**Background**

Schools, university labs and makers teach robotics with small vehicles that they equip themselves. They need a small tracked robot chassis: a frame with two driven tracks, ready for their own controller, battery and sensors. It is sold from a catalogue, 2,000 a year. Pupils will drive it into table legs, jam its tracks and repair it in the classroom.

**Goals**

- Carry 5 kg of customer equipment.
- With that payload, climb a carpeted 15 degree ramp at 0.2 m/s or more, and turn on the spot on level carpet.
- Let the controller measure the travel of each track in steps of 0.5 mm or finer.
- Let the user take up track wear, and replace a damaged piece of track without buying a whole one, with hand tools.

**Constraints**

- At most 230 mm wide, 220 mm long and 70 mm high, so that it fits a classroom storage tray.
- At most 800 g without payload, controller, battery or leads.
- At least 12 mm of clearance under the frame, for cables and door strips.
- The customer's decks and boards have M3 holes on a 15 mm pitch.
- Each track's drive runs on 9 V from an H-bridge in the customer's controller. Sensors get 3 to 5 V from the same controller, which also holds the switch, fuse and stop.
- If a track jams at full voltage, structure and wiring must bear it until the customer's fuse opens.
- Leads must unplug and must not fit the wrong way round.
- Used indoors, dry, among dust and carpet fibres.

## Design

**What the ramp and the carpet ask of each track**

1. **Pull.** At the mass limit the loaded vehicle weighs 5.8 kg × 9.81 = 57 N. The ramp takes 57 × sin 15° = 14.7 N. I allow a tenth of the weight, 5.7 N, for rolling and hinge friction. That makes 20.4 N, or 10.2 N a track.

2. **Turning.** With 134 mm of track on the floor and a sideways friction of 0.6, the scrubbing moment is 0.6 × 57 × 0.134 / 4 = 1.15 N m. Tracks 163 mm apart need 7.0 N each for it, plus 2.9 N of rolling drag: 9.9 N. The ramp decides.

3. **Motor.** A 25 mm gearmotor with a 75:1 spur gearbox gives 0.29 N m at 100 rpm on 9 V. A sprocket with 19 teeth of 8.4 mm moves the track 160 mm a turn, an effective radius of 25.4 mm. The pull is 0.29 / 0.0254 = 11.4 N against 10.2 N, at 0.27 m/s. Stalled, it gives 0.93 N m and 37 N, which is the load case for everything downstream.

**Two long motors in a narrow frame**

4. **Motors at opposite corners.** Each motor with its encoder cap reaches 68.5 mm in from its plate. End to end on one axis, two need 137 mm between the plates, and the chassis grows to 256 mm wide. Placed at opposite corners they fit in 88 mm, and the width is 207 mm. The left side is then the right side turned half round, so no piece is handed. As they face opposite ways, the motors need opposite polarity for straight travel.

5. **Two plates and two brackets.** A folded one-piece tub has fewer joints, but by the time its second track goes on, that side's idler screw faces the first side's motor. Separate sides are built flat on the bench, tracks included, and bolted together last. The plates are 3 mm 6061-T6, 155 × 30 mm. The brackets are 3 mm 5052-H32, which bends at a 3 mm inside radius. If one bracket takes all 49 N at mid-span, its 10 mm cable hole leaves 15 mm of width: 49 × 88 / 4 / (15 × 3² / 6) = 48 MPa, a quarter of yield.

**A track that can be mended link by link**

6. **Links instead of a belt.** A one-piece rubber belt grips better, but one tear scraps it. I use 51 black PA6 links a track, each on its own steel pin. Only a knurled neck under the pin's head bites, in the outermost knuckle. The rest slides, so the hinges stay free. Nylon may slip on smooth ramps.

7. **Wheels as pairs of discs.** Road wheel and idler are each two 48 mm discs, 17 mm apart. Two horns on every link run between them and keep the track on. The sprocket's discs stand 28 mm apart, so the same horns pass inside them.

8. **Tension.** The idler's screw sits in a slot with 5 mm of travel. That takes up 10 mm of track, more than one link, so a worn track can lose a link and still be tightened.

**Everything outside the plates is a cantilever**

9. **Idler axle.** Whichever way the chassis drives, one side pulls round its idler. Stalled, that is 2 × 36.6 = 73 N at 25.3 mm from the axle's foot: 1.85 N m. An M4 screw clamps the 7 mm stainless axle on a 16 mm washer. Its ring-shaped foot stays shut above 1.55 kN of preload, and I tighten to 2.8 kN. The plate's middle lies 28 mm from the pull, so it bends under 73 × 28 = 2,040 N mm. Between idler and bracket it is weakest across a column of three holes: 2,040 / (16.5 × 3² / 6) = 82 MPa, against 276 MPa yield. In bending, the axle is weakest where its 3.98 mm journal meets the shoulder, 11.1 mm from the pull: 73 × 11.1 / (π × 3.98³ / 32) = 131 MPa, against at least 190 MPa yield for 303.

10. **Sprocket.** It hangs on the 4 mm motor shaft, its middle 29 mm beyond the gearbox bush. At stall this is 37 N × 29 mm = 1.1 N m on the bush. An outer plate with a second bearing would relieve it, but would have to come off before any wheel or sprocket could. The overhang stays open: before release the motor's maker must confirm this load for shaft and bush, or the outer bearing must be added; bush wear is to be tested.

**Counting travel and surviving a jam**

11. **Encoder.** A four-pole magnet on the motor's rear shaft turns over two Hall latches on the board, bought parts that the program does not model. That gives 8 counts a motor turn, 600 a sprocket turn, and 160 / 600 = 0.27 mm a count.

12. **Socket.** A stalled motor draws 4.5 A. The keyed six-way socket bears 6.5 A a contact, and the board's motor tracks are 2.2 mm wide on both sides. It faces into the frame, so plug and lead stay off the floor. No leads are supplied.

**Making, at 2,000 chassis a year**

- Links and pins, 204,000 of each: links moulded with side cores for the pin holes, which asks for draft from the plane of the pins; pins cold-headed from wire.
- Wheel discs (16,000) and sprocket discs (8,000): stamped from 2 mm 5052-H32. The bearing seats are reamed.
- Side plates and brackets, 4,000 of each: laser-cut, the brackets with two bends, so no dedicated die is needed.
- Drive hubs (4,000, 6061-T6) and stub axles (8,000, stainless 303): turned from bright bar at its own diameter, then milled.
- Encoder caps: moulded in ABS, with slides for the snap windows. Encoder boards: two-layer FR4.
- Bought: gearmotors, magnets, sockets, MF84ZZ bearings, brass standoffs, screws, nuts and washers.

**Assembly and service**

1. Press the bearings into the wheel discs. Join each pair on its axle, and only then tighten the outer disc's screws, so that the axle lines up the bearings.
2. Solder the socket to the board and the board to the motor, bond on the magnet and snap on the cap.
3. Build the sprocket on its hub. Screw the motor to the plate, push the hub home on the shaft and tighten the set screws.
4. Put each axle screw through the plate and screw the axle on by its flats. Leave the idler at the slack end of its slot.
5. Pin the track round the wheels, draw the idler out and tighten it with a straight driver.
6. Bolt both sides to the brackets on a flat table. Use removable threadlocker on all screws.

For service, 14 mm remain between the idler's screw head and the other motor's cap. A stub-arm key holds the screw while a 6 mm spanner turns the axle. To change a link, take off any deck, slacken the idler and bring the link to the upper run, where the pins lie 10 mm above the plate's edge. Then drive out two pins from their points.

**Check against the brief**

- Payload 5 kg: met for the frame, 48 MPa in one bracket alone; wear of the output bushes under it is to be tested.
- Ramp at 0.2 m/s: met by calculation, 11.4 N against 10.2 N at 0.27 m/s. The margin is thin; friction and grip are to be tested.
- Turn on the spot: met by calculation, 9.9 N against 11.4 N; to be tested on carpet.
- Travel steps of 0.5 mm: met, 0.27 mm.
- Wear and repair: tensioning met; the grip of a refitted pin is to be tested.
- Size: met, 207 × 197 × 60 mm, and 202 mm long with both idlers drawn right out.
- Mass: met, 710 g.
- Clearance: met, 15 mm under plates and brackets.
- M3 holes at 15 mm: met across the chassis, with four in each bracket, and along it, as the plates' hole columns have a 15 mm pitch too, which sets the brackets 4 × 15 = 60 mm apart. With columns at 16 mm they would stand 64 mm apart, and a deck on both would need slots. The bracket tops lie 16 mm below the tops of the tracks, so a deck over the tracks needs spacers.
- Supply: met, 9 V motors and 3 to 5 V latches.
- Jam: met by calculation for plates, idler axles and socket; the track's links and pins, the set screws on the motor's shaft, the shaft itself, the gears and the motor's heating until the fuse opens are to be tested.
- Table legs: not shown. A leg hits either a track, which loads the idler axle or the 4 mm motor shaft, or, between the tracks, a motor and its encoder cap, which stand up to 2 mm beyond the plates' ends. Both blows have to be worked out and tested; if anything bends or breaks, the frame needs a bumper.
- Unpluggable, keyed leads: met at the chassis's sockets; the leads are the customer's.
- Dust and fibres: to be tested. The wheel bearings are shielded, but the output bush has no seal. There is no brake either, so a chassis parked on a ramp relies on gear friction; a shorted motor only slows its roll. The instructions, still to be written, must therefore say to park it on level floor only.

design.py (build123d, millimetres) builds the pieces and their assembly, and ends with product, the parts list, where each made piece names the folder of its shop programs. Its other words: bodies: what moves as one, the first standing still; joins: how the copies of a body hold; joints: a tree, each at 0 in the pose drawn; loops: pins that close a linkage; couples: gears, screws, belts and cables; rolls: how it runs on the floor; cables: drawn only; order: each copy with the way it comes from, and how far; show: about six seconds of the product at work; along: threaded on before the wire is fixed; carries: the load of its use; yearly: how many are made in a year; spec: the ratings, loads, sizes and flows of such a product; drives: what moves each axis; tools: tool points with their payload. Part 1 of 2:

FILE: design.py
"""Tracked robot chassis: a ladder frame, two link tracks and two encoder gearmotors at opposite corners."""
import math

from build123d import *


# Frame
FRAME_INSIDE = 88
PLATE_L, PLATE_H, PLATE_T, PLATE_CORNER = 155, 30, 3, 4
GRID_HOLE, GRID_ALONG, GRID_UP, GRID_COLUMNS, GRID_ROWS = 4.5, 15, 10, 7, 3
TENSION_TRAVEL = 5  # the idler's slot takes up more than one link
SPARE_CENTRES = 22  # two free holes across the idler's end
BRACKET_W, BRACKET_T, BRACKET_LEG = 25, 3, 29
BRACKET_BEND = 3  # inside radius
BRACKET_Y = 2 * GRID_ALONG
BRACKET_RISE = 14  # its top above the axles
DECK_HOLE, DECK_PITCH, CABLE_HOLE = 3.2, 15, 10
M3_CLEAR, M4_CLEAR, BOSS_CLEAR = 3.4, 4.5, 7.4
M3_CLOSE, M4_CLOSE = 3.2, 4.3  # the screws centre the sprocket's discs

# Track link: x runs from the inner edge outward, y from its own pin to the next, z towards the ground
PITCH, LINKS, TRACK_W = 8.4, 51, 44
KNUCKLE_R, KNUCKLE_PLAY, KNUCKLE_ROOM = 1.5, 0.3, 1.8
FINGERS = [(3.4, 8), (13, 18.4), (23.8, 28.2), (34.8, 39.2)]
FINGER_FLARE, FINGER_END, RIM, OUTER_RIM, RIM_TOP = 0.9, 6.8, 0.9, 1.5, 2.7
LINK_DRAFT, POCKET_CORNER = 1, 0.3  # each way from the plane of the pins
FLOOR_UNDER, FLOOR_TOP = -1.1, 0.3
GROUSER_L, GROUSER_FOOT, GROUSER_TIP, GROUSER_TOP = 42.5, 2.4, 1.9, 4.5
GROUSER_RAMP, GROUSER_NOSE, GROUSER_ROUND = 3.6, 0.3, 4
NOTCHES, NOTCH_W, NOTCH_DEPTH, NOTCH_DRAFT = (11.5, 21, 30.5), 3.2, 0.5, 4
MARK_AT, MARK_D, MARK_DEPTH = 18.3, 1.2, 0.2
LUG_L = 4.4  # the knuckles that the sprocket drives
TIE_Y, TIE_UNDER, TIE_LEG, RIB_TOP = 5.3, 1.7, 0.5, 1.3
TAB_L, TAB_TOP, TAB_POCKET = 4.2, 1.2, (1.1, 2.4, 0.6)
HORN_T, HORN_L, HORN_H, HORN_DRAFT, HORN_ROUND = 1.8, 3.8, 5, 4, 1.2
HORN_PLAY = 0.25  # to each wheel disc
PIN_D, PIN_L, PIN_HEAD_D, PIN_HEAD_H, PIN_EDGE = 1.1, 42.5, 2, 0.5, 0.15
PIN_NECK_D, PIN_NECK_L, PIN_NECK_CONE = 1.3, 2.4, 0.3  # knurled; only this bites, in the outer knuckle
PIN_POINT_D, PIN_POINT_L = 0.5, 1  # finds each hole
PIN_HOLE, EYE_D, PIN_LEAD = 1.2, 1.3, 0.2  # the shank slides through knuckles and fingers
EYE_Y = PITCH - (EYE_D - PIN_D) / 2  # the taut track has the sprocket's pitch
LINK_SWING = (-10, 50)  # degrees that a hinge bends, backward and round a wheel

# Wheels and sprockets
DISC_T, WHEEL_D = 2, 48
WHEEL_GAP, WHEEL_PCD, WHEEL_WINDOW = 17, 18, (11, 19, 70)  # window: inner radius, outer radius, degrees
SPROCKET_GAP, SPROCKET_PCD, SPROCKET_WINDOW = 28, 21, (11.5, 19, 62)
TEETH, SPROCKET_D, GULLET_R, TOOTH_ROUND = 19, 53, 2.9, 1.2
GULLET_PLAY = 0.04  # the lugs seat in the gullets with the pins on the pitch circle, and the teeth stay clear of the ties
SPOKES, WINDOW_CORNER, LOCATING_HOLE, LOCATING_AT = 3, 1.2, 3, 18.5
STANDOFF_AF = 4.7
STANDOFF_THREAD = 8
BEARING_BORE, BEARING_D, BEARING_W, FLANGE_D, FLANGE_T = 4, 8, 3, 9.2, 0.6  # MF84ZZ
RACE_D, RACE_PLAY = 5.2, 0.05
SEAT_D = BEARING_D - 0.01  # N7 seat for the MF84ZZ
AXLE_D, AXLE_FOOT_EDGE = 7, 0.1
AXLE_FLATS, AXLE_FLAT_AT, AXLE_FLAT_L = 6, 0.8, 5  # for a 6 mm spanner; the foot stays a full ring
JOURNAL_D, END_PLAY = BEARING_BORE - 0.02, 0.4  # slides in the bearings, which the tight M2 screw leaves free
AXLE_M4_DEPTH, AXLE_M2_DEPTH = 9.5, 7
WASHER = (16, 4.3, 1.2)  # outside, bore, thickness
SMALL_WASHER = (5, 2.2, 0.3)  # ISO 7089 M2
HUB_D, HUB_SLIP, SET_SCREWS, SET_SCREW_L = 12, 0.2, (2.5, 6.7), 4
HUB_M4_DEPTH = 16
HUB_FLAT = 5  # from the axis; keys the inner disc
CHAMFER = 0.3
TAPS = {2: (1.6, 0.4), 3: (2.5, 0.5), 4: (3.3, 0.7)}  # drill and pitch

# Gearmotor 25GA-370: z runs back from the mounting face
GEARBOX_D, GEARBOX_L, GEARBOX_PLATE, GEARBOX_WALL, SEAM = 25, 23, 4.5, 0.8, 0.3
BOSS_D, BOSS_H, MOUNT_CENTRES, MOUNT_DEPTH = 7, 2.5, 17, 4
SHAFT_D, SHAFT_FLAT, SHAFT_L, FLAT_L = 4, 3.5, 14.5, 11
CAN_D, CAN_L, CAN_WALL = 24.4, 30.8, 0.8
DIMPLE_D, DIMPLE_AT, DIMPLE_TURNS = 2, 2, (15, 65, 195, 245)
CRIMP_L, CRIMP_DEPTH, CRIMP_ARC, CRIMP_FROM_KEY = 2.3, 0.3, 28, 22  # the can's rim, pressed in on each side of the keys
BELL_L, BELL_SPIGOT, BELL_WALL, BELL_KEY, KEY_TURN = 3.5, 3, 1.5, (2, 2), 155
BELL_BOSS_D, BELL_BOSS_H = 6.4, 1  # carries the board and leaves room for its solder joints
STAGES = [(0.3, 10, 30), (0.3, 10, 30), (0.3, 10, 30), (0.35, 9, 25)]  # module, pinion, wheel: 75 to 1
GEAR_PIN_D, GEAR_PIN_AT, GEAR_PIN_TURNS, GEAR_COLLAR_D = 1.5, 6, (120, 180, 240), 2.2
GEAR_FACE, GEAR_STEP, GEAR_BACK, BACKLASH = 2, 3, 18, 0.06
ROTOR_SHAFT_D, RUNNING = 2, 0.04
ARMATURE_D, ARMATURE_L, ARMATURE_AT, ARMATURE_SLOT = 17, 17, 29, 1.6
WINDING_D, WINDING_END, COMMUTATOR_D = 14, 2.5, 5
AIR_GAP, MAGNET_ARC = 0.4, 130
TERMINAL_AT, TERMINAL_W, TERMINAL_T, TERMINAL_L, BRUSH = 8.5, 2, 0.5, 3.5, 2

# Encoder
CAP_D, CAP_L, CAP_WALL, CAP_DRAFT, CAP_ROUND = 26.6, 13.2, 1, 1, 1.5
CAP_GRIP, CAP_SLOT_PLAY, CAP_SLOT_CORNER, CAP_RAMP = 2, 0.3, 0.6, 0.9
CAP_WINDOW, EAR_W, EARS_APART, EAR_TURN = 2, 1.4, 5.6, -25  # the cap's square windows snap over the board's ears
EAR_CATCH, EAR_ROOT = 0.3, 0.5
BOARD_D, BOARD_T, BOARD_HOLE, BOARD_TAB = 23, 1.6, 4, 13.4
TERMINAL_HOLE, SOCKET_HOLE, PEG_HOLE = 2.2, 1.2, 1.7
SOCKET_W, SOCKET_H, SOCKET_BACK, SOCKET_MOUTH = 15.9, 3.5, 1.9, 10.4  # Molex Nano-Fit 105313, which bears a stall; back and mouth from its pin row
SOCKET_WAYS, SOCKET_PITCH, SOCKET_PIN, SOCKET_CELL, SOCKET_WALL, PEG_AT = 6, 2.5, 0.6, 2.1, 0.6, 7.18
LATCH_W, LATCH_H = 5.2, 6.3  # the hood that the plug latches in
SOCKET_ROW, SOCKET_TAIL = 4.2, 0.7  # its pins from the motor's axis, and clipped under the board
MAGNET_D, MAGNET_T, MAGNET_LIFT = 11, 3, 2.5
MAGNET_BORE, MAGNET_SEAT = 2.05, 2.4  # slips on the rotor's shaft up to its floor, and is bonded

# Places on the right side; the left side is the same, turned half round
MOTOR_Y, HUB_X, SPROCKET_X, WHEEL_X, TRACK_X = -66, 49.5, 59.5, 63, 59.5
WHEEL_TURN, SPROCKET_STEPS = 145, 7
CAN_TURN = -80  # the socket looks into the frame, so that plug and lead stay off the floor
PLATE_X = FRAME_INSIDE / 2
OUTSIDE_X = PLATE_X + PLATE_T
TOOTH_ANGLE = 360 / TEETH
PITCH_R = PITCH / 2 / math.sin(math.pi / TEETH)
GULLET_AT = PITCH_R - KNUCKLE_R - GULLET_PLAY + GULLET_R
RUN_LINKS = (LINKS - TEETH) / 2
IDLER_Y = MOTOR_Y + RUN_LINKS * PITCH
AXLE_Z = PITCH_R + GROUSER_TOP
LINK_SLOPE = math.tan(math.radians(LINK_DRAFT))
PIN_HOLES = [(GROUSER_L, 0, PIN_HOLE), (FINGERS[-1][1], EYE_Y, EYE_D)]  # x and y of the mouth, and size
SPROCKET_TURN = 90 + SPROCKET_STEPS * TOOTH_ANGLE
FLAT_TURN = SPROCKET_TURN - 180
WHEEL_W = WHEEL_GAP + 2 * DISC_T
SPROCKET_W = SPROCKET_GAP + 2 * DISC_T
HUB_L = SPROCKET_X + DISC_T + SPROCKET_GAP - HUB_X
HUB_BORE_DEPTH = PLATE_X + SHAFT_L - HUB_X  # for the 4 mm D shaft; pushed home on it, the sprocket is in line with the wheels
HUB_NECK = SPROCKET_X - HUB_X - HUB_SLIP
AXLE_X = OUTSIDE_X + WASHER[2]
AXLE_SHOULDER = WHEEL_X - FLANGE_T - AXLE_X
AXLE_L = AXLE_SHOULDER + WHEEL_W + 2 * FLANGE_T + END_PLAY
CAN_END = GEARBOX_L + CAN_L
BELL_END = CAN_END + BELL_L
BRUSH_Z = CAN_END - 1
BOARD_Z = BELL_END + BELL_BOSS_H
MAGNET_Z = BOARD_Z + BOARD_T + MAGNET_LIFT
EAR_R = CAP_D / 2 - CAP_WALL + EAR_CATCH
WINDOW_Z = CAP_GRIP + BELL_BOSS_H + CAP_WINDOW / 2
SOCKET_Z = CAP_GRIP + BELL_BOSS_H + BOARD_T  # from the cap's mouth
PEGS = [(side * SOCKET_PITCH * (SOCKET_WAYS - 1) / 2, -PEG_AT) for side in (-1, 1)]
GEAR_PINS = [(GEAR_PIN_AT * math.cos(math.radians(a)), GEAR_PIN_AT * math.sin(math.radians(a))) for a in GEAR_PIN_TURNS]
RATIO = math.prod(wheel / pinion for _, pinion, wheel in STAGES)

UP = (Align.CENTER, Align.CENTER, Align.MIN)
DOWN = (Align.CENTER, Align.CENTER, Align.MAX)


def span(x0, x1, y0, y1):
    """A rectangle between two corners."""
    return [(x0, y0), (x1, y0), (x1, y1), (x0, y1)]


def sector(inner, outer, degrees):
    """A piece of a ring, about +x."""
    with BuildSketch() as ring:
        Circle(outer)
        Circle(inner, mode=Mode.SUBTRACT)
        reach = outer * math.tan(math.radians(degrees / 2))
        Polygon((0, 0), (outer, -reach), (outer, reach), align=None, mode=Mode.INTERSECT)
    return ring.sketch


def tapped(m, depth):
    """A tapped blind hole from z = 0 upward. It runs on at its drill's size and ends in a 118 degree point."""
    drill, pitch = TAPS[m]
    r, floor = drill / 2, depth + 2 * pitch
    with BuildPart() as hole:
        with BuildSketch(Plane.XZ):
            Polygon((0, 0), (m / 2, 0), (m / 2, depth), (r, depth), (r, floor), (0, floor + r / math.tan(math.radians(59))), align=None)
        revolve(axis=Axis.Z)
    return hole.part


# ---------------------------------------------------------------- frame

def make_side_plate():
    with BuildPart() as plate:
        with BuildSketch():
            RectangleRounded(PLATE_L, PLATE_H, PLATE_CORNER)
            with GridLocations(GRID_ALONG, GRID_UP, GRID_COLUMNS, GRID_ROWS):
                Circle(GRID_HOLE / 2, mode=Mode.SUBTRACT)
            with Locations((IDLER_Y, 0)):
                SlotCenterToCenter(TENSION_TRAVEL, M4_CLEAR, mode=Mode.SUBTRACT)
            with Locations((-MOTOR_Y, 0)):
                with GridLocations(0, SPARE_CENTRES, 1, 2):
                    Circle(M3_CLEAR / 2, mode=Mode.SUBTRACT)
            with Locations((MOTOR_Y, 0)):  # face of the 25GA gearbox: 7 mm boss, two M3 at 17
                Circle(BOSS_CLEAR / 2, mode=Mode.SUBTRACT)
                with GridLocations(0, MOUNT_CENTRES, 1, 2):
                    Circle(M3_CLEAR / 2, mode=Mode.SUBTRACT)
        extrude(amount=PLATE_T)
    return plate.part


def make_cross_bracket():
    """The top lies at z = 0 and the legs point down."""
    with BuildPart() as bracket:
        with BuildSketch(Plane.XZ) as section:
            Polygon(*span(-PLATE_X, PLATE_X, -BRACKET_LEG, 0), align=None)
            fillet(section.vertices().group_by(Axis.Y)[-1], BRACKET_BEND + BRACKET_T)
            with Locations((0, -BRACKET_T - BRACKET_LEG)):
                RectangleRounded(FRAME_INSIDE - 2 * BRACKET_T, 2 * BRACKET_LEG, BRACKET_BEND, mode=Mode.SUBTRACT)
        extrude(amount=BRACKET_W / 2, both=True)
        with GridLocations(DECK_PITCH, 0, 5, 1):
            Hole(DECK_HOLE / 2, BRACKET_T)
        Hole(CABLE_HOLE / 2, BRACKET_T)
        with BuildSketch(Plane.YZ):
            with Locations((0, -BRACKET_RISE), (0, -BRACKET_RISE - GRID_UP)):
                Circle(M4_CLEAR / 2)
        extrude(amount=PLATE_X, both=True, mode=Mode.SUBTRACT)
    return bracket.part


# ---------------------------------------------------------------- wheels

def disc_openings(pcd, screw_hole, window):
    """Three screw holes on the spokes, three windows between them, and the locating hole on the first spoke."""
    with BuildSketch() as one:
        add(sector(*window))
        fillet(one.vertices(), WINDOW_CORNER)
    with BuildSketch() as openings:
        with PolarLocations(0, SPOKES, start_angle=180 / SPOKES):
            add(one.sketch)
        with PolarLocations(pcd / 2, SPOKES):
            Circle(screw_hole / 2)
        with Locations((LOCATING_AT, 0)):
            Circle(LOCATING_HOLE / 2)
    return openings.sketch


def make_wheel_disc():
    """The bearing goes in from the top. The screws have room, so that the axle lines up a wheel's two discs."""
    openings = disc_openings(WHEEL_PCD, M3_CLEAR, WHEEL_WINDOW)
    with BuildPart() as disc:
        with BuildSketch():
            Circle(WHEEL_D / 2)
            add(openings, mode=Mode.SUBTRACT)
        extrude(amount=DISC_T)
        with Locations((0, 0, DISC_T)):
            CounterSinkHole(SEAT_D / 2, SEAT_D / 2 + CHAMFER, counter_sink_angle=90)
    return disc.part


def sprocket_blank():
    openings = disc_openings(SPROCKET_PCD, M3_CLOSE, SPROCKET_WINDOW)
    with BuildSketch() as blank:
        Circle(SPROCKET_D / 2)
        with PolarLocations(GULLET_AT, TEETH):
            Circle(GULLET_R, mode=Mode.SUBTRACT)
        fillet([v for v in blank.vertices() if math.hypot(v.X, v.Y) > PITCH_R], TOOTH_ROUND)
        add(openings, mode=Mode.SUBTRACT)
    return blank.sketch


def make_inner_sprocket():
    blank = sprocket_blank()
    with BuildSketch() as bore:
        Circle((HUB_D + HUB_SLIP) / 2)
        Polygon(*span(-HUB_D, -HUB_FLAT - HUB_SLIP / 2, -HUB_D, HUB_D), align=None, mode=Mode.SUBTRACT)
    with BuildPart() as disc:
        with BuildSketch():
            add(blank)
            add(bore.sketch, mode=Mode.SUBTRACT)
        extrude(amount=DISC_T)
    return disc.part


def make_outer_sprocket():
    blank = sprocket_blank()
    with BuildPart() as disc:
        with BuildSketch():
            add(blank)
            Circle(M4_CLOSE / 2, mode=Mode.SUBTRACT)
        extrude(amount=DISC_T)
    return disc.part


def make_drive_hub():
    """The motor's end stands on z = 0; set screws and flat face +x."""
    thread = tapped(4, HUB_M4_DEPTH)
    with BuildPart() as hub:
        Cylinder(HUB_D / 2, HUB_L, align=UP)
        chamfer(hub.edges().filter_by(GeomType.CIRCLE), CHAMFER)
        Cylinder(SHAFT_D / 2, HUB_BORE_DEPTH, align=UP, mode=Mode.SUBTRACT)
        Cone(SHAFT_D / 2 + CHAMFER, SHAFT_D / 2, CHAMFER, align=UP, mode=Mode.SUBTRACT)
        with Locations(Location((0, 0, HUB_L), (180, 0, 0))):
            add(thread, mode=Mode.SUBTRACT)
        with BuildSketch(Plane.XY.offset(HUB_NECK)):
            Polygon(*span(HUB_FLAT, HUB_D, -HUB_D, HUB_D), align=None)
        extrude(amount=HUB_L, mode=Mode.SUBTRACT)
        with BuildSketch(Plane.YZ):
            with Locations(*[(0, z) for z in SET_SCREWS]):
                Circle(3 / 2)
        extrude(amount=HUB_D, mode=Mode.SUBTRACT)
    return hub.part


def make_stub_axle():
    """The plate's end stands on z = 0; the journal takes two MF84ZZ."""
    foot, tip = tapped(4, AXLE_M4_DEPTH), tapped(2, AXLE_M2_DEPTH)
    with BuildPart() as axle:
        Cylinder(AXLE_D / 2, AXLE_SHOULDER, align=UP)
        chamfer(axle.edges().sort_by(Axis.Z)[0], AXLE_FOOT_EDGE)
        chamfer(axle.edges().sort_by(Axis.Z)[-1], (AXLE_D - RACE_D) / 2)  # the shoulder meets the inner ring only
        Cylinder(JOURNAL_D / 2, AXLE_L, align=UP)
        chamfer(axle.edges().sort_by(Axis.Z)[-1], CHAMFER)
        with BuildSketch(Plane.XY.offset(AXLE_FLAT_AT)):
            Circle(AXLE_D)
            Rectangle(2 * AXLE_D, AXLE_FLATS, mode=Mode.SUBTRACT)
        extrude(amount=AXLE_FLAT_L, mode=Mode.SUBTRACT)
        add(foot, mode=Mode.SUBTRACT)
        with Locations(Location((0, 0, AXLE_L), (180, 0, 0))):
            add(tip, mode=Mode.SUBTRACT)
    return axle.part


# ---------------------------------------------------------------- track

def knuckle_spans():
    """What the fingers of the link before leave free on the pin."""
    ends = [0, *(x for a, b in FINGERS for x in (a - KNUCKLE_PLAY, b + KNUCKLE_PLAY)), GROUSER_L]
    return list(zip(ends[::2], ends[1::2]))


def drafted(corners, *heights, start=0, corner=0):
    """A prism that narrows from the level of start to each of the heights."""
    level = Plane.XY.offset(start)
    with BuildPart() as prism:
        for z in heights:
            with BuildPart() as half:
                with BuildSketch(level) as plan:
                    Polygon(*corners, align=None)
                    if corner:
                        fillet(plan.vertices(), corner)
                extrude(amount=z - start)
                draft(half.faces() - half.faces().filter_by(Axis.Z), level, math.copysign(LINK_DRAFT, z - start))
    return prism.part


def finger(a, b):
    """A flared, rimmed finger that ends in a knuckle on the next pin."""
    root, reach, outer = GROUSER_FOOT / 4, PITCH + KNUCKLE_ROOM, OUTER_RIM if (a, b) == FINGERS[-1] else RIM
    plan = drafted([(a - FINGER_FLARE, root), (b + FINGER_FLARE, root), (b, FINGER_END), (b, reach), (a, reach), (a, FINGER_END)], -KNUCKLE_ROOM, RIM_TOP)
    hollow = drafted([(a - FINGER_FLARE + RIM, 0), (b + FINGER_FLARE - outer, 0), (b - outer, FINGER_END - RIM), (a + RIM, FINGER_END - RIM)],
                     FLOOR_TOP, start=RIM_TOP, corner=POCKET_CORNER)
    with BuildPart() as body:
        with BuildSketch(Plane.YZ):
            Polygon((0, FLOOR_UNDER), (PITCH, FLOOR_UNDER), (PITCH, KNUCKLE_R), (FINGER_END, KNUCKLE_R),
                    (FINGER_END - (RIM_TOP - KNUCKLE_R) * LINK_SLOPE, RIM_TOP), (0, RIM_TOP), align=None)
            with Locations((PITCH, 0)):
                Circle(KNUCKLE_R)
        extrude(amount=TRACK_W)
        add(plan, mode=Mode.INTERSECT)
        add(hollow, mode=Mode.SUBTRACT)
    return body.part


def finger_rooms():
    """Room under the grouser for the fingers of the link before; it widens towards the wheels."""
    depth = 2 * KNUCKLE_ROOM
    more = depth * LINK_SLOPE
    return [drafted(span(a - KNUCKLE_PLAY - more, b + KNUCKLE_PLAY + more, -LUG_L, KNUCKLE_ROOM + more), KNUCKLE_ROOM, start=-KNUCKLE_ROOM) for a, b in FINGERS]


def cross_rib(k, top):
    """A wall from finger k to the next."""
    return drafted(span(FINGERS[k][1] - RIM / 2, FINGERS[k + 1][0] + RIM / 2, TIE_Y - RIM / 2, TIE_Y + RIM / 2), FLOOR_UNDER, top)


def tie_opening():
    """What is cut from the last wall, so that a tie on two legs is left above the sprocket's tooth."""
    return cross_rib(2, RIM_TOP) & drafted(span(FINGERS[2][1] + TIE_LEG, FINGERS[3][0] - TIE_LEG, 0, PITCH), TIE_UNDER, start=FLOOR_UNDER)


def make_track_link():
    horns = (WHEEL_X + DISC_T + HORN_PLAY + HORN_T / 2 - TRACK_X, WHEEL_X + DISC_T + WHEEL_GAP - HORN_PLAY - HORN_T / 2 - TRACK_X)
    foot, tip, nose = GROUSER_FOOT / 2, GROUSER_TIP / 2, KNUCKLE_ROOM + GROUSER_NOSE
    fingers, rooms = [finger(a, b) for a, b in FINGERS], [*finger_rooms(), tie_opening()]
    ribs = [cross_rib(0, RIB_TOP), cross_rib(1, RIB_TOP), cross_rib(2, RIM_TOP)]
    floors = [drafted(span(a - RIM / 2, b + RIM / 2, 0, PITCH - KNUCKLE_ROOM), FLOOR_UNDER, FLOOR_TOP) for (_, a), (b, _) in zip(FINGERS, FINGERS[1:3])]
    tab = drafted(span(FINGERS[3][1] - RIM / 2, TRACK_W, (PITCH - TAB_L) / 2, (PITCH + TAB_L) / 2), FLOOR_UNDER, TAB_TOP)
    wide, long, deep = TAB_POCKET
    dent = drafted(span(-wide / 2, wide / 2, -long / 2, long / 2), TAB_TOP - deep, start=TAB_TOP, corner=POCKET_CORNER)
    with BuildPart() as link:
        # five knuckles on its own pin; the first and the fourth are the sprocket's lugs
        for k, (a, b) in enumerate(knuckle_spans()):
            half = LUG_L / 2 if k in (0, 3) else KNUCKLE_R
            with BuildSketch(Plane.YZ.offset(a)):
                with BuildLine():
                    ThreePointArc((-half, 0), (0, -KNUCKLE_R), (half, 0))
                    Polyline((half, 0), (foot, KNUCKLE_ROOM), (-foot, KNUCKLE_ROOM), (-half, 0))
                make_face()
            extrude(amount=b - a)
        # grouser: a bar with ramped ends, three notches and a round mark
        with BuildSketch(Plane.YZ):
            Polygon((-foot, KNUCKLE_ROOM), (foot, KNUCKLE_ROOM), (tip, GROUSER_TOP), (-tip, GROUSER_TOP), align=None)
        extrude(amount=GROUSER_L)
        with BuildSketch(Plane.XZ) as crown:
            end = [(nose * LINK_SLOPE, -nose), (0, 0), (nose * LINK_SLOPE, nose), (GROUSER_RAMP, GROUSER_TOP)]
            Polygon(*[(GROUSER_L - x, z) for x, z in end], *reversed(end), align=None)
            fillet(crown.vertices().group_by(Axis.Y)[-1], GROUSER_ROUND)
            with Locations(*[(x, GROUSER_TOP) for x in NOTCHES]):
                Trapezoid(NOTCH_W, 2 * NOTCH_DEPTH, 90 - NOTCH_DRAFT, rotation=180, mode=Mode.SUBTRACT)
        extrude(amount=LUG_L, both=True, mode=Mode.INTERSECT)
        with Locations((MARK_AT, 0, GROUSER_TOP)):
            Cone(MARK_D / 2 - MARK_DEPTH / 2, MARK_D / 2, MARK_DEPTH, align=DOWN, mode=Mode.SUBTRACT)
        # four fingers, with floor and rib between the first three and a tie above the sprocket's tooth
        add([*fingers, *floors, *ribs])
        add(rooms, mode=Mode.SUBTRACT)
        # tab at the outer edge, with two pockets
        add(tab)
        with Locations(*[(TRACK_W - RIM - wide / 2 - k * (wide + RIM), PITCH / 2) for k in range(2)]):
            add(dent, mode=Mode.SUBTRACT)
        # guide horns
        with BuildSketch(Plane.XY.offset(FLOOR_UNDER)):
            with Locations(*[(x, PITCH / 2) for x in horns]):
                Rectangle(HORN_T, HORN_L)
        extrude(amount=HORN_H, dir=(0, 0, -1), taper=HORN_DRAFT)
        fillet(link.edges().group_by(Axis.Z)[0].filter_by(Axis.X), HORN_ROUND)
        # pin holes, each with a lead-in where the pin enters
        for x, y, d in PIN_HOLES:
            with Locations(Location((x, y, 0), (0, 90, 0))):
                CounterSinkHole(d / 2, d / 2 + PIN_LEAD, TRACK_W, counter_sink_angle=60)
    return link.part


def pin_profile():
    """Radius and z, from the point to the head."""
    shank, neck, head = PIN_D / 2, PIN_NECK_D / 2, PIN_HEAD_D / 2
    return [(0, -PIN_L), (PIN_POINT_D / 2, -PIN_L), (shank, PIN_POINT_L - PIN_L), (shank, -PIN_NECK_L - PIN_NECK_CONE), (neck, -PIN_NECK_L), (neck, 0),
            (head, 0), (head, PIN_HEAD_H - PIN_EDGE), (head - PIN_EDGE, PIN_HEAD_H), (0, PIN_HEAD_H)]


def make_track_pin():
    """The head stands on z = 0 and the shank points down."""
    with BuildPart() as pin:
        with BuildSketch(Plane.XZ):
            Polygon(*pin_profile(), align=None)
        revolve(axis=Axis.Z)
    return pin.part


def pin_at(k):
    """y and z of pin k, counted from the top of the sprocket along the upper run."""
    k %= LINKS
    way, centre = (1, IDLER_Y) if k < LINKS / 2 else (-1, MOTOR_Y)
    past = k % (LINKS / 2) - RUN_LINKS
    angle = math.radians(max(past, 0) * TOOTH_ANGLE)
    return centre + way * (min(past, 0) * PITCH + PITCH_R * math.sin(angle)), AXLE_Z + way * PITCH_R * math.cos(angle)


def heading(k):
    (y0, z0), (y1, z1) = pin_at(k), pin_at(k + 1)
    return math.degrees(math.atan2(z1 - z0, y1 - y0))


def bend(k):
    """How far the track bends at pin k, towards the wheels."""
    return (heading(k - 1) - heading(k) + 180) % 360 - 180


def link_at(k):
    return Location((TRACK_X, *pin_at(k)), (heading(k), 0, 0))


# ---------------------------------------------------------------- encoder

def make_encoder_board():
    with BuildPart() as board:
        with BuildSketch() as outline:
            with PolarLocations(EARS_APART / 2, 2, start_angle=EAR_TURN + 90):
                Rectangle(EAR_W, CAP_D)
            Circle(EAR_R, mode=Mode.INTERSECT)
            Circle(BOARD_D / 2)
            Polygon(*span(-SOCKET_W / 2, SOCKET_W / 2, -BOARD_TAB, 0), align=None)
            fillet([v for v in outline.vertices() if not math.isclose(math.hypot(v.X, v.Y), EAR_R) and abs(v.Y) > 0.01], EAR_ROOT)
            Circle(BOARD_HOLE / 2, mode=Mode.SUBTRACT)
            with GridLocations(2 * TERMINAL_AT, 0, 2, 1):
                Circle(TERMINAL_HOLE / 2, mode=Mode.SUBTRACT)
            with Locations((0, -SOCKET_ROW)):
                with GridLocations(SOCKET_PITCH, 0, SOCKET_WAYS, 1):
                    Circle(SOCKET_HOLE / 2, mode=Mode.SUBTRACT)
                with Locations(*PEGS):
                    Circle(PEG_HOLE / 2, mode=Mode.SUBTRACT)
        extrude(amount=BOARD_T)
    return board.part


def make_encoder_cap():
    """The mouth stands on z = 0. It ramps over the board's ears and centres on the 24.4 mm end bell of the 370 motor."""
    slope = math.tan(math.radians(CAP_DRAFT))
    outer, inner = CAP_D / 2, CAP_D / 2 - CAP_WALL
    with BuildPart() as cap:
        with BuildSketch(Plane.XZ) as section:
            Polygon((inner + CAP_RAMP / 2, 0), (outer, 0), (outer - CAP_L * slope, CAP_L), (0, CAP_L), (0, CAP_L - CAP_WALL),
                    (inner - (CAP_L - CAP_WALL) * slope, CAP_L - CAP_WALL), (inner - CAP_RAMP * slope, CAP_RAMP), align=None)
            roof = section.vertices().filter_by(lambda v: v.X > 1 and v.Y > CAP_GRIP + 1).sort_by(Axis.Y)
            fillet(roof[-1], CAP_ROUND)
            fillet(section.vertices().sort_by_distance(roof[0])[0], CAP_ROUND - CAP_WALL)
        revolve(axis=Axis.Z)
        with BuildSketch(Plane.XZ.rotated((0, 0, -EAR_TURN))) as slot:  # for the socket and its hood
            for width, height in ((SOCKET_W, SOCKET_H), (LATCH_W, LATCH_H)):
                length = SOCKET_Z + height + CAP_SLOT_PLAY
                Trapezoid(width + 2 * (CAP_SLOT_PLAY + length * slope), length, 90 - CAP_DRAFT, align=(Align.CENTER, Align.MIN))
            fillet(slot.vertices().filter_by(lambda v: v.Y > CAP_GRIP), CAP_SLOT_CORNER)
        extrude(amount=CAP_D, mode=Mode.SUBTRACT)
        with BuildSketch(Plane.YZ):  # windows for the ears
            with Locations((0, WINDOW_Z)):
                with GridLocations(EARS_APART, 0, 2, 1):
                    Rectangle(CAP_WINDOW, CAP_WINDOW)
        extrude(amount=CAP_D, both=True, mode=Mode.SUBTRACT)
    return cap.part


def make_encoder_socket():
    """It stands on z = 0 with its pins on y = 0 and opens towards -y."""
    mouth, level, half = Plane.XZ.offset(SOCKET_MOUTH), SOCKET_H / 2, SOCKET_PIN / 2
    length, tail = SOCKET_MOUTH - SOCKET_BACK, BOARD_T + SOCKET_TAIL
    with BuildPart() as socket:
        with BuildSketch(mouth):
            Polygon(*span(-SOCKET_W / 2, SOCKET_W / 2, 0, SOCKET_H), align=None)
        extrude(amount=-length)
        with BuildSketch(mouth):
            Polygon(*span(-LATCH_W / 2, LATCH_W / 2, SOCKET_H, LATCH_H), align=None)
            Polygon(*span(SOCKET_WALL - LATCH_W / 2, LATCH_W / 2 - SOCKET_WALL, SOCKET_H, LATCH_H - SOCKET_WALL), align=None, mode=Mode.SUBTRACT)
        extrude(amount=-length / 2)
        with BuildSketch(mouth):  # a cell round each contact
            with Locations((0, level)):
                with GridLocations(SOCKET_PITCH, 0, SOCKET_WAYS, 1):
                    Rectangle(SOCKET_CELL, SOCKET_CELL)
                    Rectangle(SOCKET_PIN, SOCKET_PIN, mode=Mode.SUBTRACT)
        extrude(amount=2 * SOCKET_WALL - length, mode=Mode.SUBTRACT)
        for k in range(SOCKET_WAYS):  # the pins bend down behind it
            with BuildSketch(Plane.YZ.offset(PEGS[0][0] + k * SOCKET_PITCH)):
                Polygon(*span(-half, half, -tail, level), align=None)
                Polygon(*span(-SOCKET_BACK, half, level - half, level + half), align=None)
            extrude(amount=half, both=True)
        with Locations(*PEGS):
            Cylinder(PEG_HOLE / 2 - 0.05, tail, align=DOWN)
    return socket.part


def make_encoder_magnet():
    with BuildPart() as magnet:
        Cylinder(MAGNET_D / 2, MAGNET_T, align=UP)
        Cylinder(MAGNET_BORE / 2, MAGNET_SEAT, align=UP, mode=Mode.SUBTRACT)
        Cone(MAGNET_BORE / 2 + CHAMFER, MAGNET_BORE / 2, CHAMFER, align=UP, mode=Mode.SUBTRACT)
    return magnet.part


# ---------------------------------------------------------------- gearmotor, bought as one unit

def spur(module, teeth):
    """An involute spur gear of 20 degrees, with a tooth on +x."""
    pitch_r = module * teeth / 2
    base, root, tip = pitch_r * math.cos(math.radians(20)), pitch_r - 1.25 * module, pitch_r + 0.9 * module

    def involute(r):
        angle = math.acos(min(base / r, 1))
        return math.tan(angle) - angle

    def flank(k, side, r):
        half = (math.pi * module - BACKLASH) / 4 / pitch_r + involute(pitch_r) - involute(r)
        angle = 2 * math.pi * k / teeth + side * half
        return r * math.cos(angle), r * math.sin(angle)

    with BuildSketch() as gear:
        with BuildLine():
            for k in range(teeth):
                ThreePointArc(*[flank(k, -1, r) for r in (root, pitch_r, tip)])
                Line(flank(k, -1, tip), flank(k, 1, tip))
                ThreePointArc(*[flank(k, 1, r) for r in (tip, pitch_r, root)])
                Line(flank(k, 1, root), flank(k + 1, -1, root))
        make_face()
    return gear.sketch


def gear_turns():
    """How rotor, cluster gears and output stand, so that each pair of teeth is in mesh."""
    axes, turns = [(0, 0), *GEAR_PINS, (0, 0)], [180 - FLAT_TURN]
    for k in reversed(range(len(STAGES))):
        _, pinion, wheel = STAGES[k]
        line = math.degrees(math.atan2(axes[k][1] - axes[k + 1][1], axes[k][0] - axes[k + 1][0]))
        turns.insert(0, line + 180 + 180 / pinion - (turns[0] - line) * wheel / pinion)
    return turns


def make_gearbox():
    with BuildPart() as box:
        Cylinder(GEARBOX_D / 2, GEARBOX_L, align=UP)
        chamfer(box.edges().filter_by(GeomType.CIRCLE), CHAMFER)
        for z in (GEARBOX_PLATE, GEARBOX_L - GEARBOX_PLATE):  # seams between plates and sleeve
            with BuildSketch(Plane.XY.offset(z - SEAM / 2)):
                Circle(GEARBOX_D)
                Circle(GEARBOX_D / 2 - SEAM, mode=Mode.SUBTRACT)
            extrude(amount=SEAM, mode=Mode.SUBTRACT)
        with BuildSketch(Plane.XY.offset(GEARBOX_PLATE)):
            Circle(GEARBOX_D / 2 - GEARBOX_WALL)
            with Locations(*GEAR_PINS):
                Circle(GEAR_COLLAR_D / 2, mode=Mode.SUBTRACT)
            with PolarLocations(MOUNT_CENTRES / 2, 2, start_angle=-40, angular_range=160):  # spacer posts
                Circle(GEAR_COLLAR_D, mode=Mode.SUBTRACT)
        extrude(amount=GEARBOX_L - 2 * GEARBOX_PLATE, mode=Mode.SUBTRACT)
        for k, pin in enumerate(GEAR_PINS):
            with BuildSketch(Plane.XY.offset(GEAR_BACK - k * GEAR_STEP + RUNNING)):
                with Locations(pin):
                    Circle(GEAR_COLLAR_D / 2)
                    Circle(GEAR_PIN_D / 2, mode=Mode.SUBTRACT)
            extrude(amount=-(GEAR_FACE + GEAR_STEP + 2 * RUNNING), mode=Mode.SUBTRACT)
        Cylinder(BOSS_D / 2, GEARBOX_PLATE, align=UP, mode=Mode.SUBTRACT)
        with Locations((0, 0, GEARBOX_L)):
            Cylinder(BOSS_D / 2, GEARBOX_PLATE, align=DOWN, mode=Mode.SUBTRACT)
        with GridLocations(0, MOUNT_CENTRES, 1, 2):
            Cylinder(3 / 2, MOUNT_DEPTH, align=UP, mode=Mode.SUBTRACT)
    return box.part


def make_output_bush():
    with BuildPart() as bush:
        with Locations((0, 0, -BOSS_H)):
            Cylinder(BOSS_D / 2, BOSS_H + GEARBOX_PLATE, align=UP)
        chamfer(bush.edges().sort_by(Axis.Z)[0], CHAMFER)
        Hole((SHAFT_D + RUNNING) / 2)
    return bush.part


def make_output_shaft():
    """The flat faces +x."""
    module, _, teeth = STAGES[-1]
    wheel = spur(module, teeth)
    back = GEAR_BACK - len(GEAR_PINS) * GEAR_STEP + 0.5
    with BuildPart() as shaft:
        with Locations((0, 0, -SHAFT_L)):
            Cylinder((SHAFT_D - 0.02) / 2, SHAFT_L + back, align=UP)
        chamfer(shaft.edges().sort_by(Axis.Z)[0], CHAMFER)
        with BuildSketch(Plane.XY.offset(-SHAFT_L)):
            Polygon(*span(SHAFT_FLAT - SHAFT_D / 2, SHAFT_D, -SHAFT_D, SHAFT_D), align=None)
        extrude(amount=FLAT_L, mode=Mode.SUBTRACT)
        with Locations((0, 0, -BOSS_H - RUNNING)):  # retaining clip
            Cylinder(BOSS_D / 2 - 0.5, 0.4, align=DOWN)
        with Locations((0, 0, GEARBOX_PLATE + RUNNING)):
            Cylinder(BOSS_D / 2 - 0.5, GEAR_STEP, align=UP)
        with BuildSketch(Plane.XY.offset(back)):
            add(wheel)
        extrude(amount=-GEAR_STEP)
    return shaft.part


def cluster(stage):
    """A wheel and the next stage's pinion, below z = 0."""
    wheel, pinion = spur(STAGES[stage][0], STAGES[stage][2]), spur(*STAGES[stage + 1][:2])
    with BuildPart() as gear:
        extrude(wheel, amount=GEAR_FACE, dir=(0, 0, -1))
        extrude(pinion, amount=GEAR_FACE + GEAR_STEP, dir=(0, 0, -1))
        Hole((GEAR_PIN_D + RUNNING) / 2)
    return gear.part


def make_first_gear():
    return cluster(0)


def make_second_gear():
    return cluster(1)


def make_third_gear():
    return cluster(2)


def make_motor_can():
    crimp = sector(CAN_D / 2 - CRIMP_DEPTH, CAN_D, CRIMP_ARC)
    with BuildPart() as can:
        with Locations((0, 0, GEARBOX_L)):
            Cylinder(CAN_D / 2, CAN_L, align=UP)
            fillet(can.edges().sort_by(Axis.Z)[0], CAN_WALL)
            Cylinder(BOSS_D / 2, BOSS_H, align=DOWN)  # front bush
        with Locations((0, 0, GEARBOX_L + CAN_WALL)):
            Cylinder(CAN_D / 2 - CAN_WALL, CAN_L, align=UP, mode=Mode.SUBTRACT)
        Hole((ROTOR_SHAFT_D + RUNNING) / 2, CAN_END)
        with Locations((0, 0, GEARBOX_L + DIMPLE_AT)):
            with Locations(*[Rot(0, 0, turn) * Pos(CAN_D / 2 + DIMPLE_D / 4, 0) for turn in DIMPLE_TURNS]):
                Sphere(DIMPLE_D / 2, mode=Mode.SUBTRACT)
        with BuildSketch(Plane.XY.offset(CAN_END)):  # notches for the end bell's keys
            with PolarLocations(CAN_D / 2, 2, start_angle=KEY_TURN):
                Rectangle(4 * CAN_WALL, BELL_KEY[0])
        extrude(amount=-BELL_KEY[1], mode=Mode.SUBTRACT)
        with BuildSketch(Plane.XY.offset(CAN_END)):
            for side in (-1, 1):
                with PolarLocations(0, 2, start_angle=KEY_TURN + side * CRIMP_FROM_KEY):
                    add(crimp)
        extrude(amount=-CRIMP_L, mode=Mode.SUBTRACT)
    return can.part


def make_field_magnet():
    arc = sector(ARMATURE_D / 2 + AIR_GAP, CAN_D / 2 - CAN_WALL, MAGNET_ARC)
    with BuildPart() as magnet:
        with BuildSketch(Plane.XY.offset(ARMATURE_AT)):
            add(arc)
        extrude(amount=ARMATURE_L)
    return magnet.part


def make_end_bell():
    with BuildPart() as bell:
        with BuildSketch(Plane.XY.offset(CAN_END)):
            with PolarLocations(CAN_D / 2, 2, start_angle=KEY_TURN):
                Rectangle(4 * CAN_WALL, BELL_KEY[0])
            Circle(CAN_D / 2, mode=Mode.INTERSECT)
        extrude(amount=-BELL_KEY[1])
        with Locations((0, 0, CAN_END)):
            Cylinder(CAN_D / 2, BELL_L, align=UP)
            Cylinder(BELL_BOSS_D / 2, BELL_L + BELL_BOSS_H, align=UP)
            Cylinder(CAN_D / 2 - CAN_WALL, BELL_SPIGOT, align=DOWN)
        with Locations((0, 0, BELL_END - BELL_WALL)):
            Cylinder(CAN_D / 2 - CAN_WALL - BELL_WALL, BELL_L + BELL_SPIGOT, align=DOWN, mode=Mode.SUBTRACT)
        with BuildSketch(Plane.XY.offset(BOARD_Z)):
            Circle((ROTOR_SHAFT_D + RUNNING) / 2)
            with GridLocations(2 * TERMINAL_AT, 0, 2, 1):
                Rectangle(TERMINAL_T, TERMINAL_W)
        extrude(amount=-BELL_BOSS_H - BELL_WALL, mode=Mode.SUBTRACT)
    return bell.part


def make_motor_brush():
    """A terminal, its arm and the carbon on the commutator."""
    with BuildPart() as brush:
        with BuildSketch(Plane.XZ):
            Polygon(*span(TERMINAL_AT - TERMINAL_T / 2, TERMINAL_AT + TERMINAL_T / 2, BRUSH_Z, BELL_END + TERMINAL_L), align=None)
            Polygon(*span(COMMUTATOR_D / 2, TERMINAL_AT, BRUSH_Z, BRUSH_Z + TERMINAL_T), align=None)
            Polygon(*span(COMMUTATOR_D / 2, COMMUTATOR_D / 2 + BRUSH, BRUSH_Z - BRUSH, BRUSH_Z), align=None)
        extrude(amount=TERMINAL_W / 2, both=True)
    return brush.part


def make_motor_rotor():
    pinion = spur(*STAGES[0][:2])
    front = GEAR_BACK - GEAR_FACE - 0.3
    with BuildPart() as rotor:
        with BuildSketch(Plane.XY.offset(ARMATURE_AT)):
            Circle(ARMATURE_D / 2)
            with PolarLocations(ARMATURE_D / 2, 3):
                Rectangle(ARMATURE_D / 2, ARMATURE_SLOT, mode=Mode.SUBTRACT)
        extrude(amount=ARMATURE_L)
        with Locations((0, 0, ARMATURE_AT - WINDING_END)):
            Cylinder(WINDING_D / 2, ARMATURE_L + 2 * WINDING_END, align=UP)
        fillet([rotor.edges().sort_by(Axis.Z)[k] for k in (0, -1)], WINDING_END - 0.5)
        with Locations((0, 0, GEARBOX_L + CAN_WALL + RUNNING)):  # thrust sleeve and commutator
            Cylinder(COMMUTATOR_D / 2, BELL_END - BELL_WALL - GEARBOX_L - CAN_WALL - 2 * RUNNING, align=UP)
        with Locations((0, 0, front)):
            Cylinder(ROTOR_SHAFT_D / 2, MAGNET_Z + MAGNET_SEAT - front, align=UP)
        chamfer(rotor.edges().sort_by(Axis.Z)[-1], CHAMFER)
        with BuildSketch(Plane.XY.offset(front)):
            add(pinion)
        extrude(amount=GEAR_STEP)
    return rotor.part


# ---------------------------------------------------------------- standard parts

def socket_screw(m, length):
    """ISO 4762."""
    head, key = {3: (5.5, 2.5), 4: (7, 3)}[m]
    with BuildPart() as screw:
        Cylinder(head / 2, m, align=UP)
        chamfer(screw.edges().sort_by(Axis.Z)[-1], 0.09 * m)
        Cylinder(m / 2, length, align=DOWN)
        chamfer(screw.edges().sort_by(Axis.Z)[0], 0.12 * m)
        with BuildSketch(Plane.XY.offset(m)):
            RegularPolygon(key / 2, 6, major_radius=False)
        extrude(amount=-0.55 * m, mode=Mode.SUBTRACT)
    return screw.part


def make_frame_screw():
    return socket_screw(4, 10)


def make_axle_screw():
    return socket_screw(4, 12)


def make_hub_screw():
    return socket_screw(4, 16)


def make_disc_screw():
    return socket_screw(3, 8)


def make_retaining_screw():
    """ISO 7045 M2 x 6."""
    with BuildPart() as screw:
        with BuildSketch(Plane.XZ):
            with BuildLine():
                Polyline((1.2, 1.6), (0, 1.6), (0, -6), (0.75, -6), (1, -5.75), (1, 0), (2, 0), (2, 0.7))
                RadiusArc((2, 0.7), (1.2, 1.6), -1.5)
            make_face()
        revolve(axis=Axis.Z)
        for plane in (Plane.XZ, Plane.YZ):  # cross recess
            with BuildSketch(plane):
                Polygon((-0.3, 0.5), (0.3, 0.5), (1, 1.6), (-1, 1.6), align=None)
            extrude(amount=0.25, both=True, mode=Mode.SUBTRACT)
    return screw.part


def make_motor_screw():
    """ISO 7380 M3 x 6."""
    with BuildPart() as screw:
        with BuildSketch(Plane.XZ):
            with BuildLine():
                Polyline((1.3, 1.65), (0, 1.65), (0, -6), (1.15, -6), (1.5, -5.65), (1.5, 0), (2.85, 0), (2.85, 0.35))
                RadiusArc((2.85, 0.35), (1.3, 1.65), -3)
            make_face()
        revolve(axis=Axis.Z)
        with BuildSketch(Plane.XY.offset(1.65)):
            RegularPolygon(1, 6, major_radius=False)
        extrude(amount=-1.1, mode=Mode.SUBTRACT)
    return screw.part


def make_set_screw():
    """ISO 4026 M3."""
    with BuildPart() as screw:
        Cylinder(1.5, SET_SCREW_L, align=DOWN)
        chamfer(screw.edges().sort_by(Axis.Z)[0], 0.36)
        with BuildSketch():
            RegularPolygon(0.75, 6, major_radius=False)
        extrude(amount=-1.6, mode=Mode.SUBTRACT)
    return screw.part


def hexagon(flats, length, m, depth):
    """A chamfered hexagon, tapped from both ends."""
    with BuildPart() as body:
        Cylinder(0.59 * flats, length, align=UP)
        chamfer(body.edges().filter_by(GeomType.CIRCLE), 0.08 * flats)
        with BuildSketch():
            RegularPolygon(flats / 2, 6, major_radius=False, rotation=30)
        extrude(amount=length, mode=Mode.INTERSECT)
        with Locations((0, 0, 0), (0, 0, length - depth)):
            Cylinder(m / 2, depth, align=UP, mode=Mode.SUBTRACT)
    return body.part


def make_frame_nut():
    return hexagon(7, 3.2, 4, 1.6)


def make_wheel_standoff():
    return hexagon(STANDOFF_AF, WHEEL_GAP, 3, STANDOFF_THREAD)


def make_sprocket_standoff():
    return hexagon(STANDOFF_AF, SPROCKET_GAP, 3, STANDOFF_THREAD)


def ring(outside, bore, thickness):
    with BuildPart() as part:
        Cylinder(outside / 2, thickness, align=UP)
        Hole(bore / 2)
    return part.part


def make_axle_washer():
    return ring(*WASHER)


def make_retaining_washer():
    return ring(*SMALL_WASHER)


def make_bearing_inner():
    return ring(RACE_D, BEARING_BORE, BEARING_W)


def make_bearing_outer():
    """The flange stands on z = 0; both shields lie a little below the faces."""
    with BuildPart() as bearing:
        Cylinder(BEARING_D / 2, BEARING_W, align=UP)
        chamfer(bearing.edges().sort_by(Axis.Z)[-1], 0.15)
        Cylinder(FLANGE_D / 2, FLANGE_T, align=UP)
        Hole(RACE_D / 2 + RACE_PLAY)
        with Locations((0, 0, 0), (0, 0, BEARING_W)):
            Cylinder(BEARING_D / 2 - 0.5, 0.5, mode=Mode.SUBTRACT)
    return bearing.part


# ---------------------------------------------------------------- assembly

def outward(x, y, turn=0, rise=0):
    """On a wheel's axis of the right side, z pointing away from the frame."""
    return Pos(x, y, AXLE_Z + rise) * Plane.YZ.location * Rot(0, 0, turn)


def inward(x, y, turn=0, rise=0):
    return outward(x, y, turn, rise) * Rot(0, 180, 0)


def spokes(pcd):
    return list(PolarLocations(pcd / 2, SPOKES))


def both(places):
    """The right side's places, then the left side's."""
    return [side * place for side in (Location(), Rot(0, 0, 180)) for place in places]

if __name__ == "__main__":
    side_plate, cross_bracket, wheel_disc = make_side_plate(), make_cross_bracket(), make_wheel_disc()
    inner_sprocket, outer_sprocket, drive_hub, stub_axle = make_inner_sprocket(), make_outer_sprocket(), make_drive_hub(), make_stub_axle()
    track_link, track_pin = make_track_link(), make_track_pin()
    encoder_board, encoder_cap, encoder_socket, encoder_magnet = make_encoder_board(), make_encoder_cap(), make_encoder_socket(), make_encoder_magnet()
    gearbox, output_bush, output_shaft = make_gearbox(), make_output_bush(), make_output_shaft()
    first_gear, second_gear, third_gear = make_first_gear(), make_second_gear(), make_third_gear()
    motor_can, field_magnet, end_bell, motor_brush, motor_rotor = make_motor_can(), make_field_magnet(), make_end_bell(), make_motor_brush(), make_motor_rotor()
    frame_screw, axle_screw, hub_screw, disc_screw = make_frame_screw(), make_axle_screw(), make_hub_screw(), make_disc_screw()
    retaining_screw, motor_screw, set_screw, frame_nut = make_retaining_screw(), make_motor_screw(), make_set_screw(), make_frame_nut()
    wheel_standoff, sprocket_standoff = make_wheel_standoff(), make_sprocket_standoff()
    axle_washer, retaining_washer, bearing_inner, bearing_outer = make_axle_washer(), make_retaining_washer(), make_bearing_inner(), make_bearing_outer()

    flip = Rot(180, 0, 0)
    motor = inward(PLATE_X, MOTOR_Y)
    rear = motor * Rot(0, 0, CAN_TURN)
    turns = gear_turns()
    gears = [motor * Pos(*pin, GEAR_BACK - k * GEAR_STEP) * Rot(0, 0, turns[k + 1]) for k, pin in enumerate(GEAR_PINS)]
    hub = outward(HUB_X, MOTOR_Y, FLAT_TURN)
    sprocket = outward(SPROCKET_X, MOTOR_Y, SPROCKET_TURN)
    wheels = [outward(WHEEL_X, y, WHEEL_TURN) for y in (0, IDLER_Y)]
    axles = [outward(AXLE_X, y, 90) for y in (0, IDLER_Y)]
    bearings = [wheel * seat for wheel in wheels for seat in (Pos(0, 0, -FLANGE_T), Pos(0, 0, WHEEL_W + FLANGE_T) * flip)]
    bolts = [(y, rise) for y in (-BRACKET_Y, BRACKET_Y) for rise in (0, -GRID_UP)]
    disc_screws = [wheel * end * spoke for wheel, width, pcd in [(sprocket, SPROCKET_W, SPROCKET_PCD), *[(w, WHEEL_W, WHEEL_PCD) for w in wheels]]
                   for end in (flip, Pos(0, 0, width)) for spoke in spokes(pcd)]

    assembly = Compound(children=[
        *[at * side_plate for at in both([outward(PLATE_X, 0)])],  # Side plate
        *[at * cross_bracket for at in both([Pos(0, -BRACKET_Y, AXLE_Z + BRACKET_RISE)])],  # Cross bracket
        *[at * frame_screw for at in both([outward(OUTSIDE_X, y, 0, rise) for y, rise in bolts])],  # Frame screw
        *[at * frame_nut for at in both([inward(PLATE_X - BRACKET_T, y, 30, rise) for y, rise in bolts])],  # Frame nut
        *[at * gearbox for at in both([motor])],  # Gearbox
        *[at * output_bush for at in both([motor])],  # Output bush
        *[at * output_shaft for at in both([motor * Rot(0, 0, turns[-1])])],  # Output shaft
        *[at * first_gear for at in both([gears[0]])],  # First gear
        *[at * second_gear for at in both([gears[1]])],  # Second gear
        *[at * third_gear for at in both([gears[2]])],  # Third gear
        *[at * motor_can for at in both([rear])],  # Motor can
        *[at * field_magnet for at in both([rear * Rot(0, 0, a) for a in (90, 270)])],  # Field magnet
        *[at * end_bell for at in both([rear])],  # End bell
        *[at * motor_brush for at in both([rear * Rot(0, 0, a) for a in (0, 180)])],  # Motor brush
        *[at * motor_rotor for at in both([motor * Rot(0, 0, turns[0])])],  # Motor rotor
        *[at * encoder_board for at in both([rear * Pos(0, 0, BOARD_Z)])],  # Encoder board
        *[at * encoder_socket for at in both([rear * Pos(0, -SOCKET_ROW, BOARD_Z + BOARD_T)])],  # Encoder socket
        *[at * encoder_magnet for at in both([motor * Pos(0, 0, MAGNET_Z)])],  # Encoder magnet
        *[at * encoder_cap for at in both([rear * Pos(0, 0, BELL_END - CAP_GRIP) * Rot(0, 0, EAR_TURN)])],  # Encoder cap
        *[at * motor_screw for at in both([outward(OUTSIDE_X, MOTOR_Y, 0, s * MOUNT_CENTRES / 2) for s in (1, -1)])],  # Motor screw
        *[at * drive_hub for at in both([hub])],  # Drive hub
        *[at * set_screw for at in both([hub * Pos(SHAFT_FLAT - SHAFT_D / 2 + SET_SCREW_L, 0, z) * Rot(0, 90, 0) for z in SET_SCREWS])],  # Set screw
        *[at * inner_sprocket for at in both([sprocket])],  # Inner sprocket
        *[at * outer_sprocket for at in both([sprocket * Pos(0, 0, DISC_T + SPROCKET_GAP)])],  # Outer sprocket
        *[at * sprocket_standoff for at in both([sprocket * Pos(0, 0, DISC_T) * spoke for spoke in spokes(SPROCKET_PCD)])],  # Sprocket standoff
        *[at * hub_screw for at in both([sprocket * Pos(0, 0, SPROCKET_W)])],  # Hub screw
        *[at * wheel_disc for at in both([wheel * Pos(0, 0, DISC_T) * end for wheel in wheels for end in (flip, Pos(0, 0, WHEEL_GAP))])],  # Wheel disc
        *[at * wheel_standoff for at in both([wheel * Pos(0, 0, DISC_T) * spoke for wheel in wheels for spoke in spokes(WHEEL_PCD)])],  # Wheel standoff
        *[at * disc_screw for at in both(disc_screws)],  # Disc screw
        *[at * bearing_outer for at in both(bearings)],  # Bearing outer
        *[at * bearing_inner for at in both(bearings)],  # Bearing inner
        *[at * stub_axle for at in both(axles)],  # Stub axle
        *[at * retaining_washer for at in both([axle * Pos(0, 0, AXLE_L) for axle in axles])],  # Retaining washer
        *[at * retaining_screw for at in both([axle * Pos(0, 0, AXLE_L + SMALL_WASHER[2]) for axle in axles])],  # Retaining screw
        *[at * axle_washer for at in both([outward(OUTSIDE_X, 0), outward(OUTSIDE_X, IDLER_Y), inward(PLATE_X, IDLER_Y)])],  # Axle washer
        *[at * axle_screw for at in both([inward(PLATE_X, 0), inward(PLATE_X - WASHER[2], IDLER_Y)])],  # Axle screw
        *[at * track_link for at in both([link_at(k) for k in range(LINKS)])],  # Track link
        *[at * track_pin for at in both([link_at(k) * Pos(GROUSER_L, 0, 0) * Rot(0, 90, 0) for k in range(LINKS)])],  # Track pin
    ])


# ---------------------------------------------------------------- product

def copies(piece, count, group):
    """The names of the copies in one of the equal groups of a piece: a side, or a wheel."""
    return [f"{piece}-{group * count + k + 1}" for k in range(count)]


def thread(m, start, end):
    return {"male": False, "d": m, "pitch": TAPS[m][1], "from": start, "to": end}


def standoff(length):
    return {"bought": f"hexagon standoff M3 x {length}, female-female, {STANDOFF_AF} across flats, brass", "material": "brass", "finish": "brass",
            "threads": [thread(3, [0, 0, 0], [0, 0, STANDOFF_THREAD]), thread(3, [0, 0, length], [0, 0, length - STANDOFF_THREAD])]}


def motor_part(material, finish, grams, **more):
    return {"bought": f"25GA-370 gear motor with spur gearbox {RATIO:.0f}:1 and 2 mm rear shaft, 9 V, 150 rpm, 1.2 A at 0.29 N m, 4.5 A stalled",
            "material": material, "finish": finish, "grams": grams, **more}


def run(right, left):
    move = {"roll": round((right + left) / 2 * PITCH, 3)}
    for (side, s, lead), count in zip(SIDES, (right, left)):
        move[f"{side} sprocket"] = count * TOOTH_ANGLE
        free = [(lead + LINKS // 2 + k * LINKS // 3) % LINKS for k in range(3)]  # these follow from the others, as the ring is closed
        move |= {f"{side} pin {k + 1}": round(bend(k + s * count) - bend(k), 2) for k in range(LINKS) if k not in free}
    return {"move": move, "seconds": BEAT, "steady": True}


GOLD, BLACK = "#d9b23c aluminium", "#1d1f24 plastic"
BEARING = {"bought": "flanged ball bearing MF84ZZ, 4 x 8 x 3", "material": "steel", "finish": "steel"}
RIDE = int(RUN_LINKS) - 1  # pitches for which a link stays on a straight run
SIDES = [("right", 1, 0), ("left", -1, RIDE)]  # name, sign of x, the link at the rear end of the upper run
BEATS_A_TOOTH, BEAT = 3, 0.08
# Every screw goes in with removable threadlocker
bodies, joins, joints, loops, couples, drives, sides = {"frame": []}, [], [], [], [], [], []
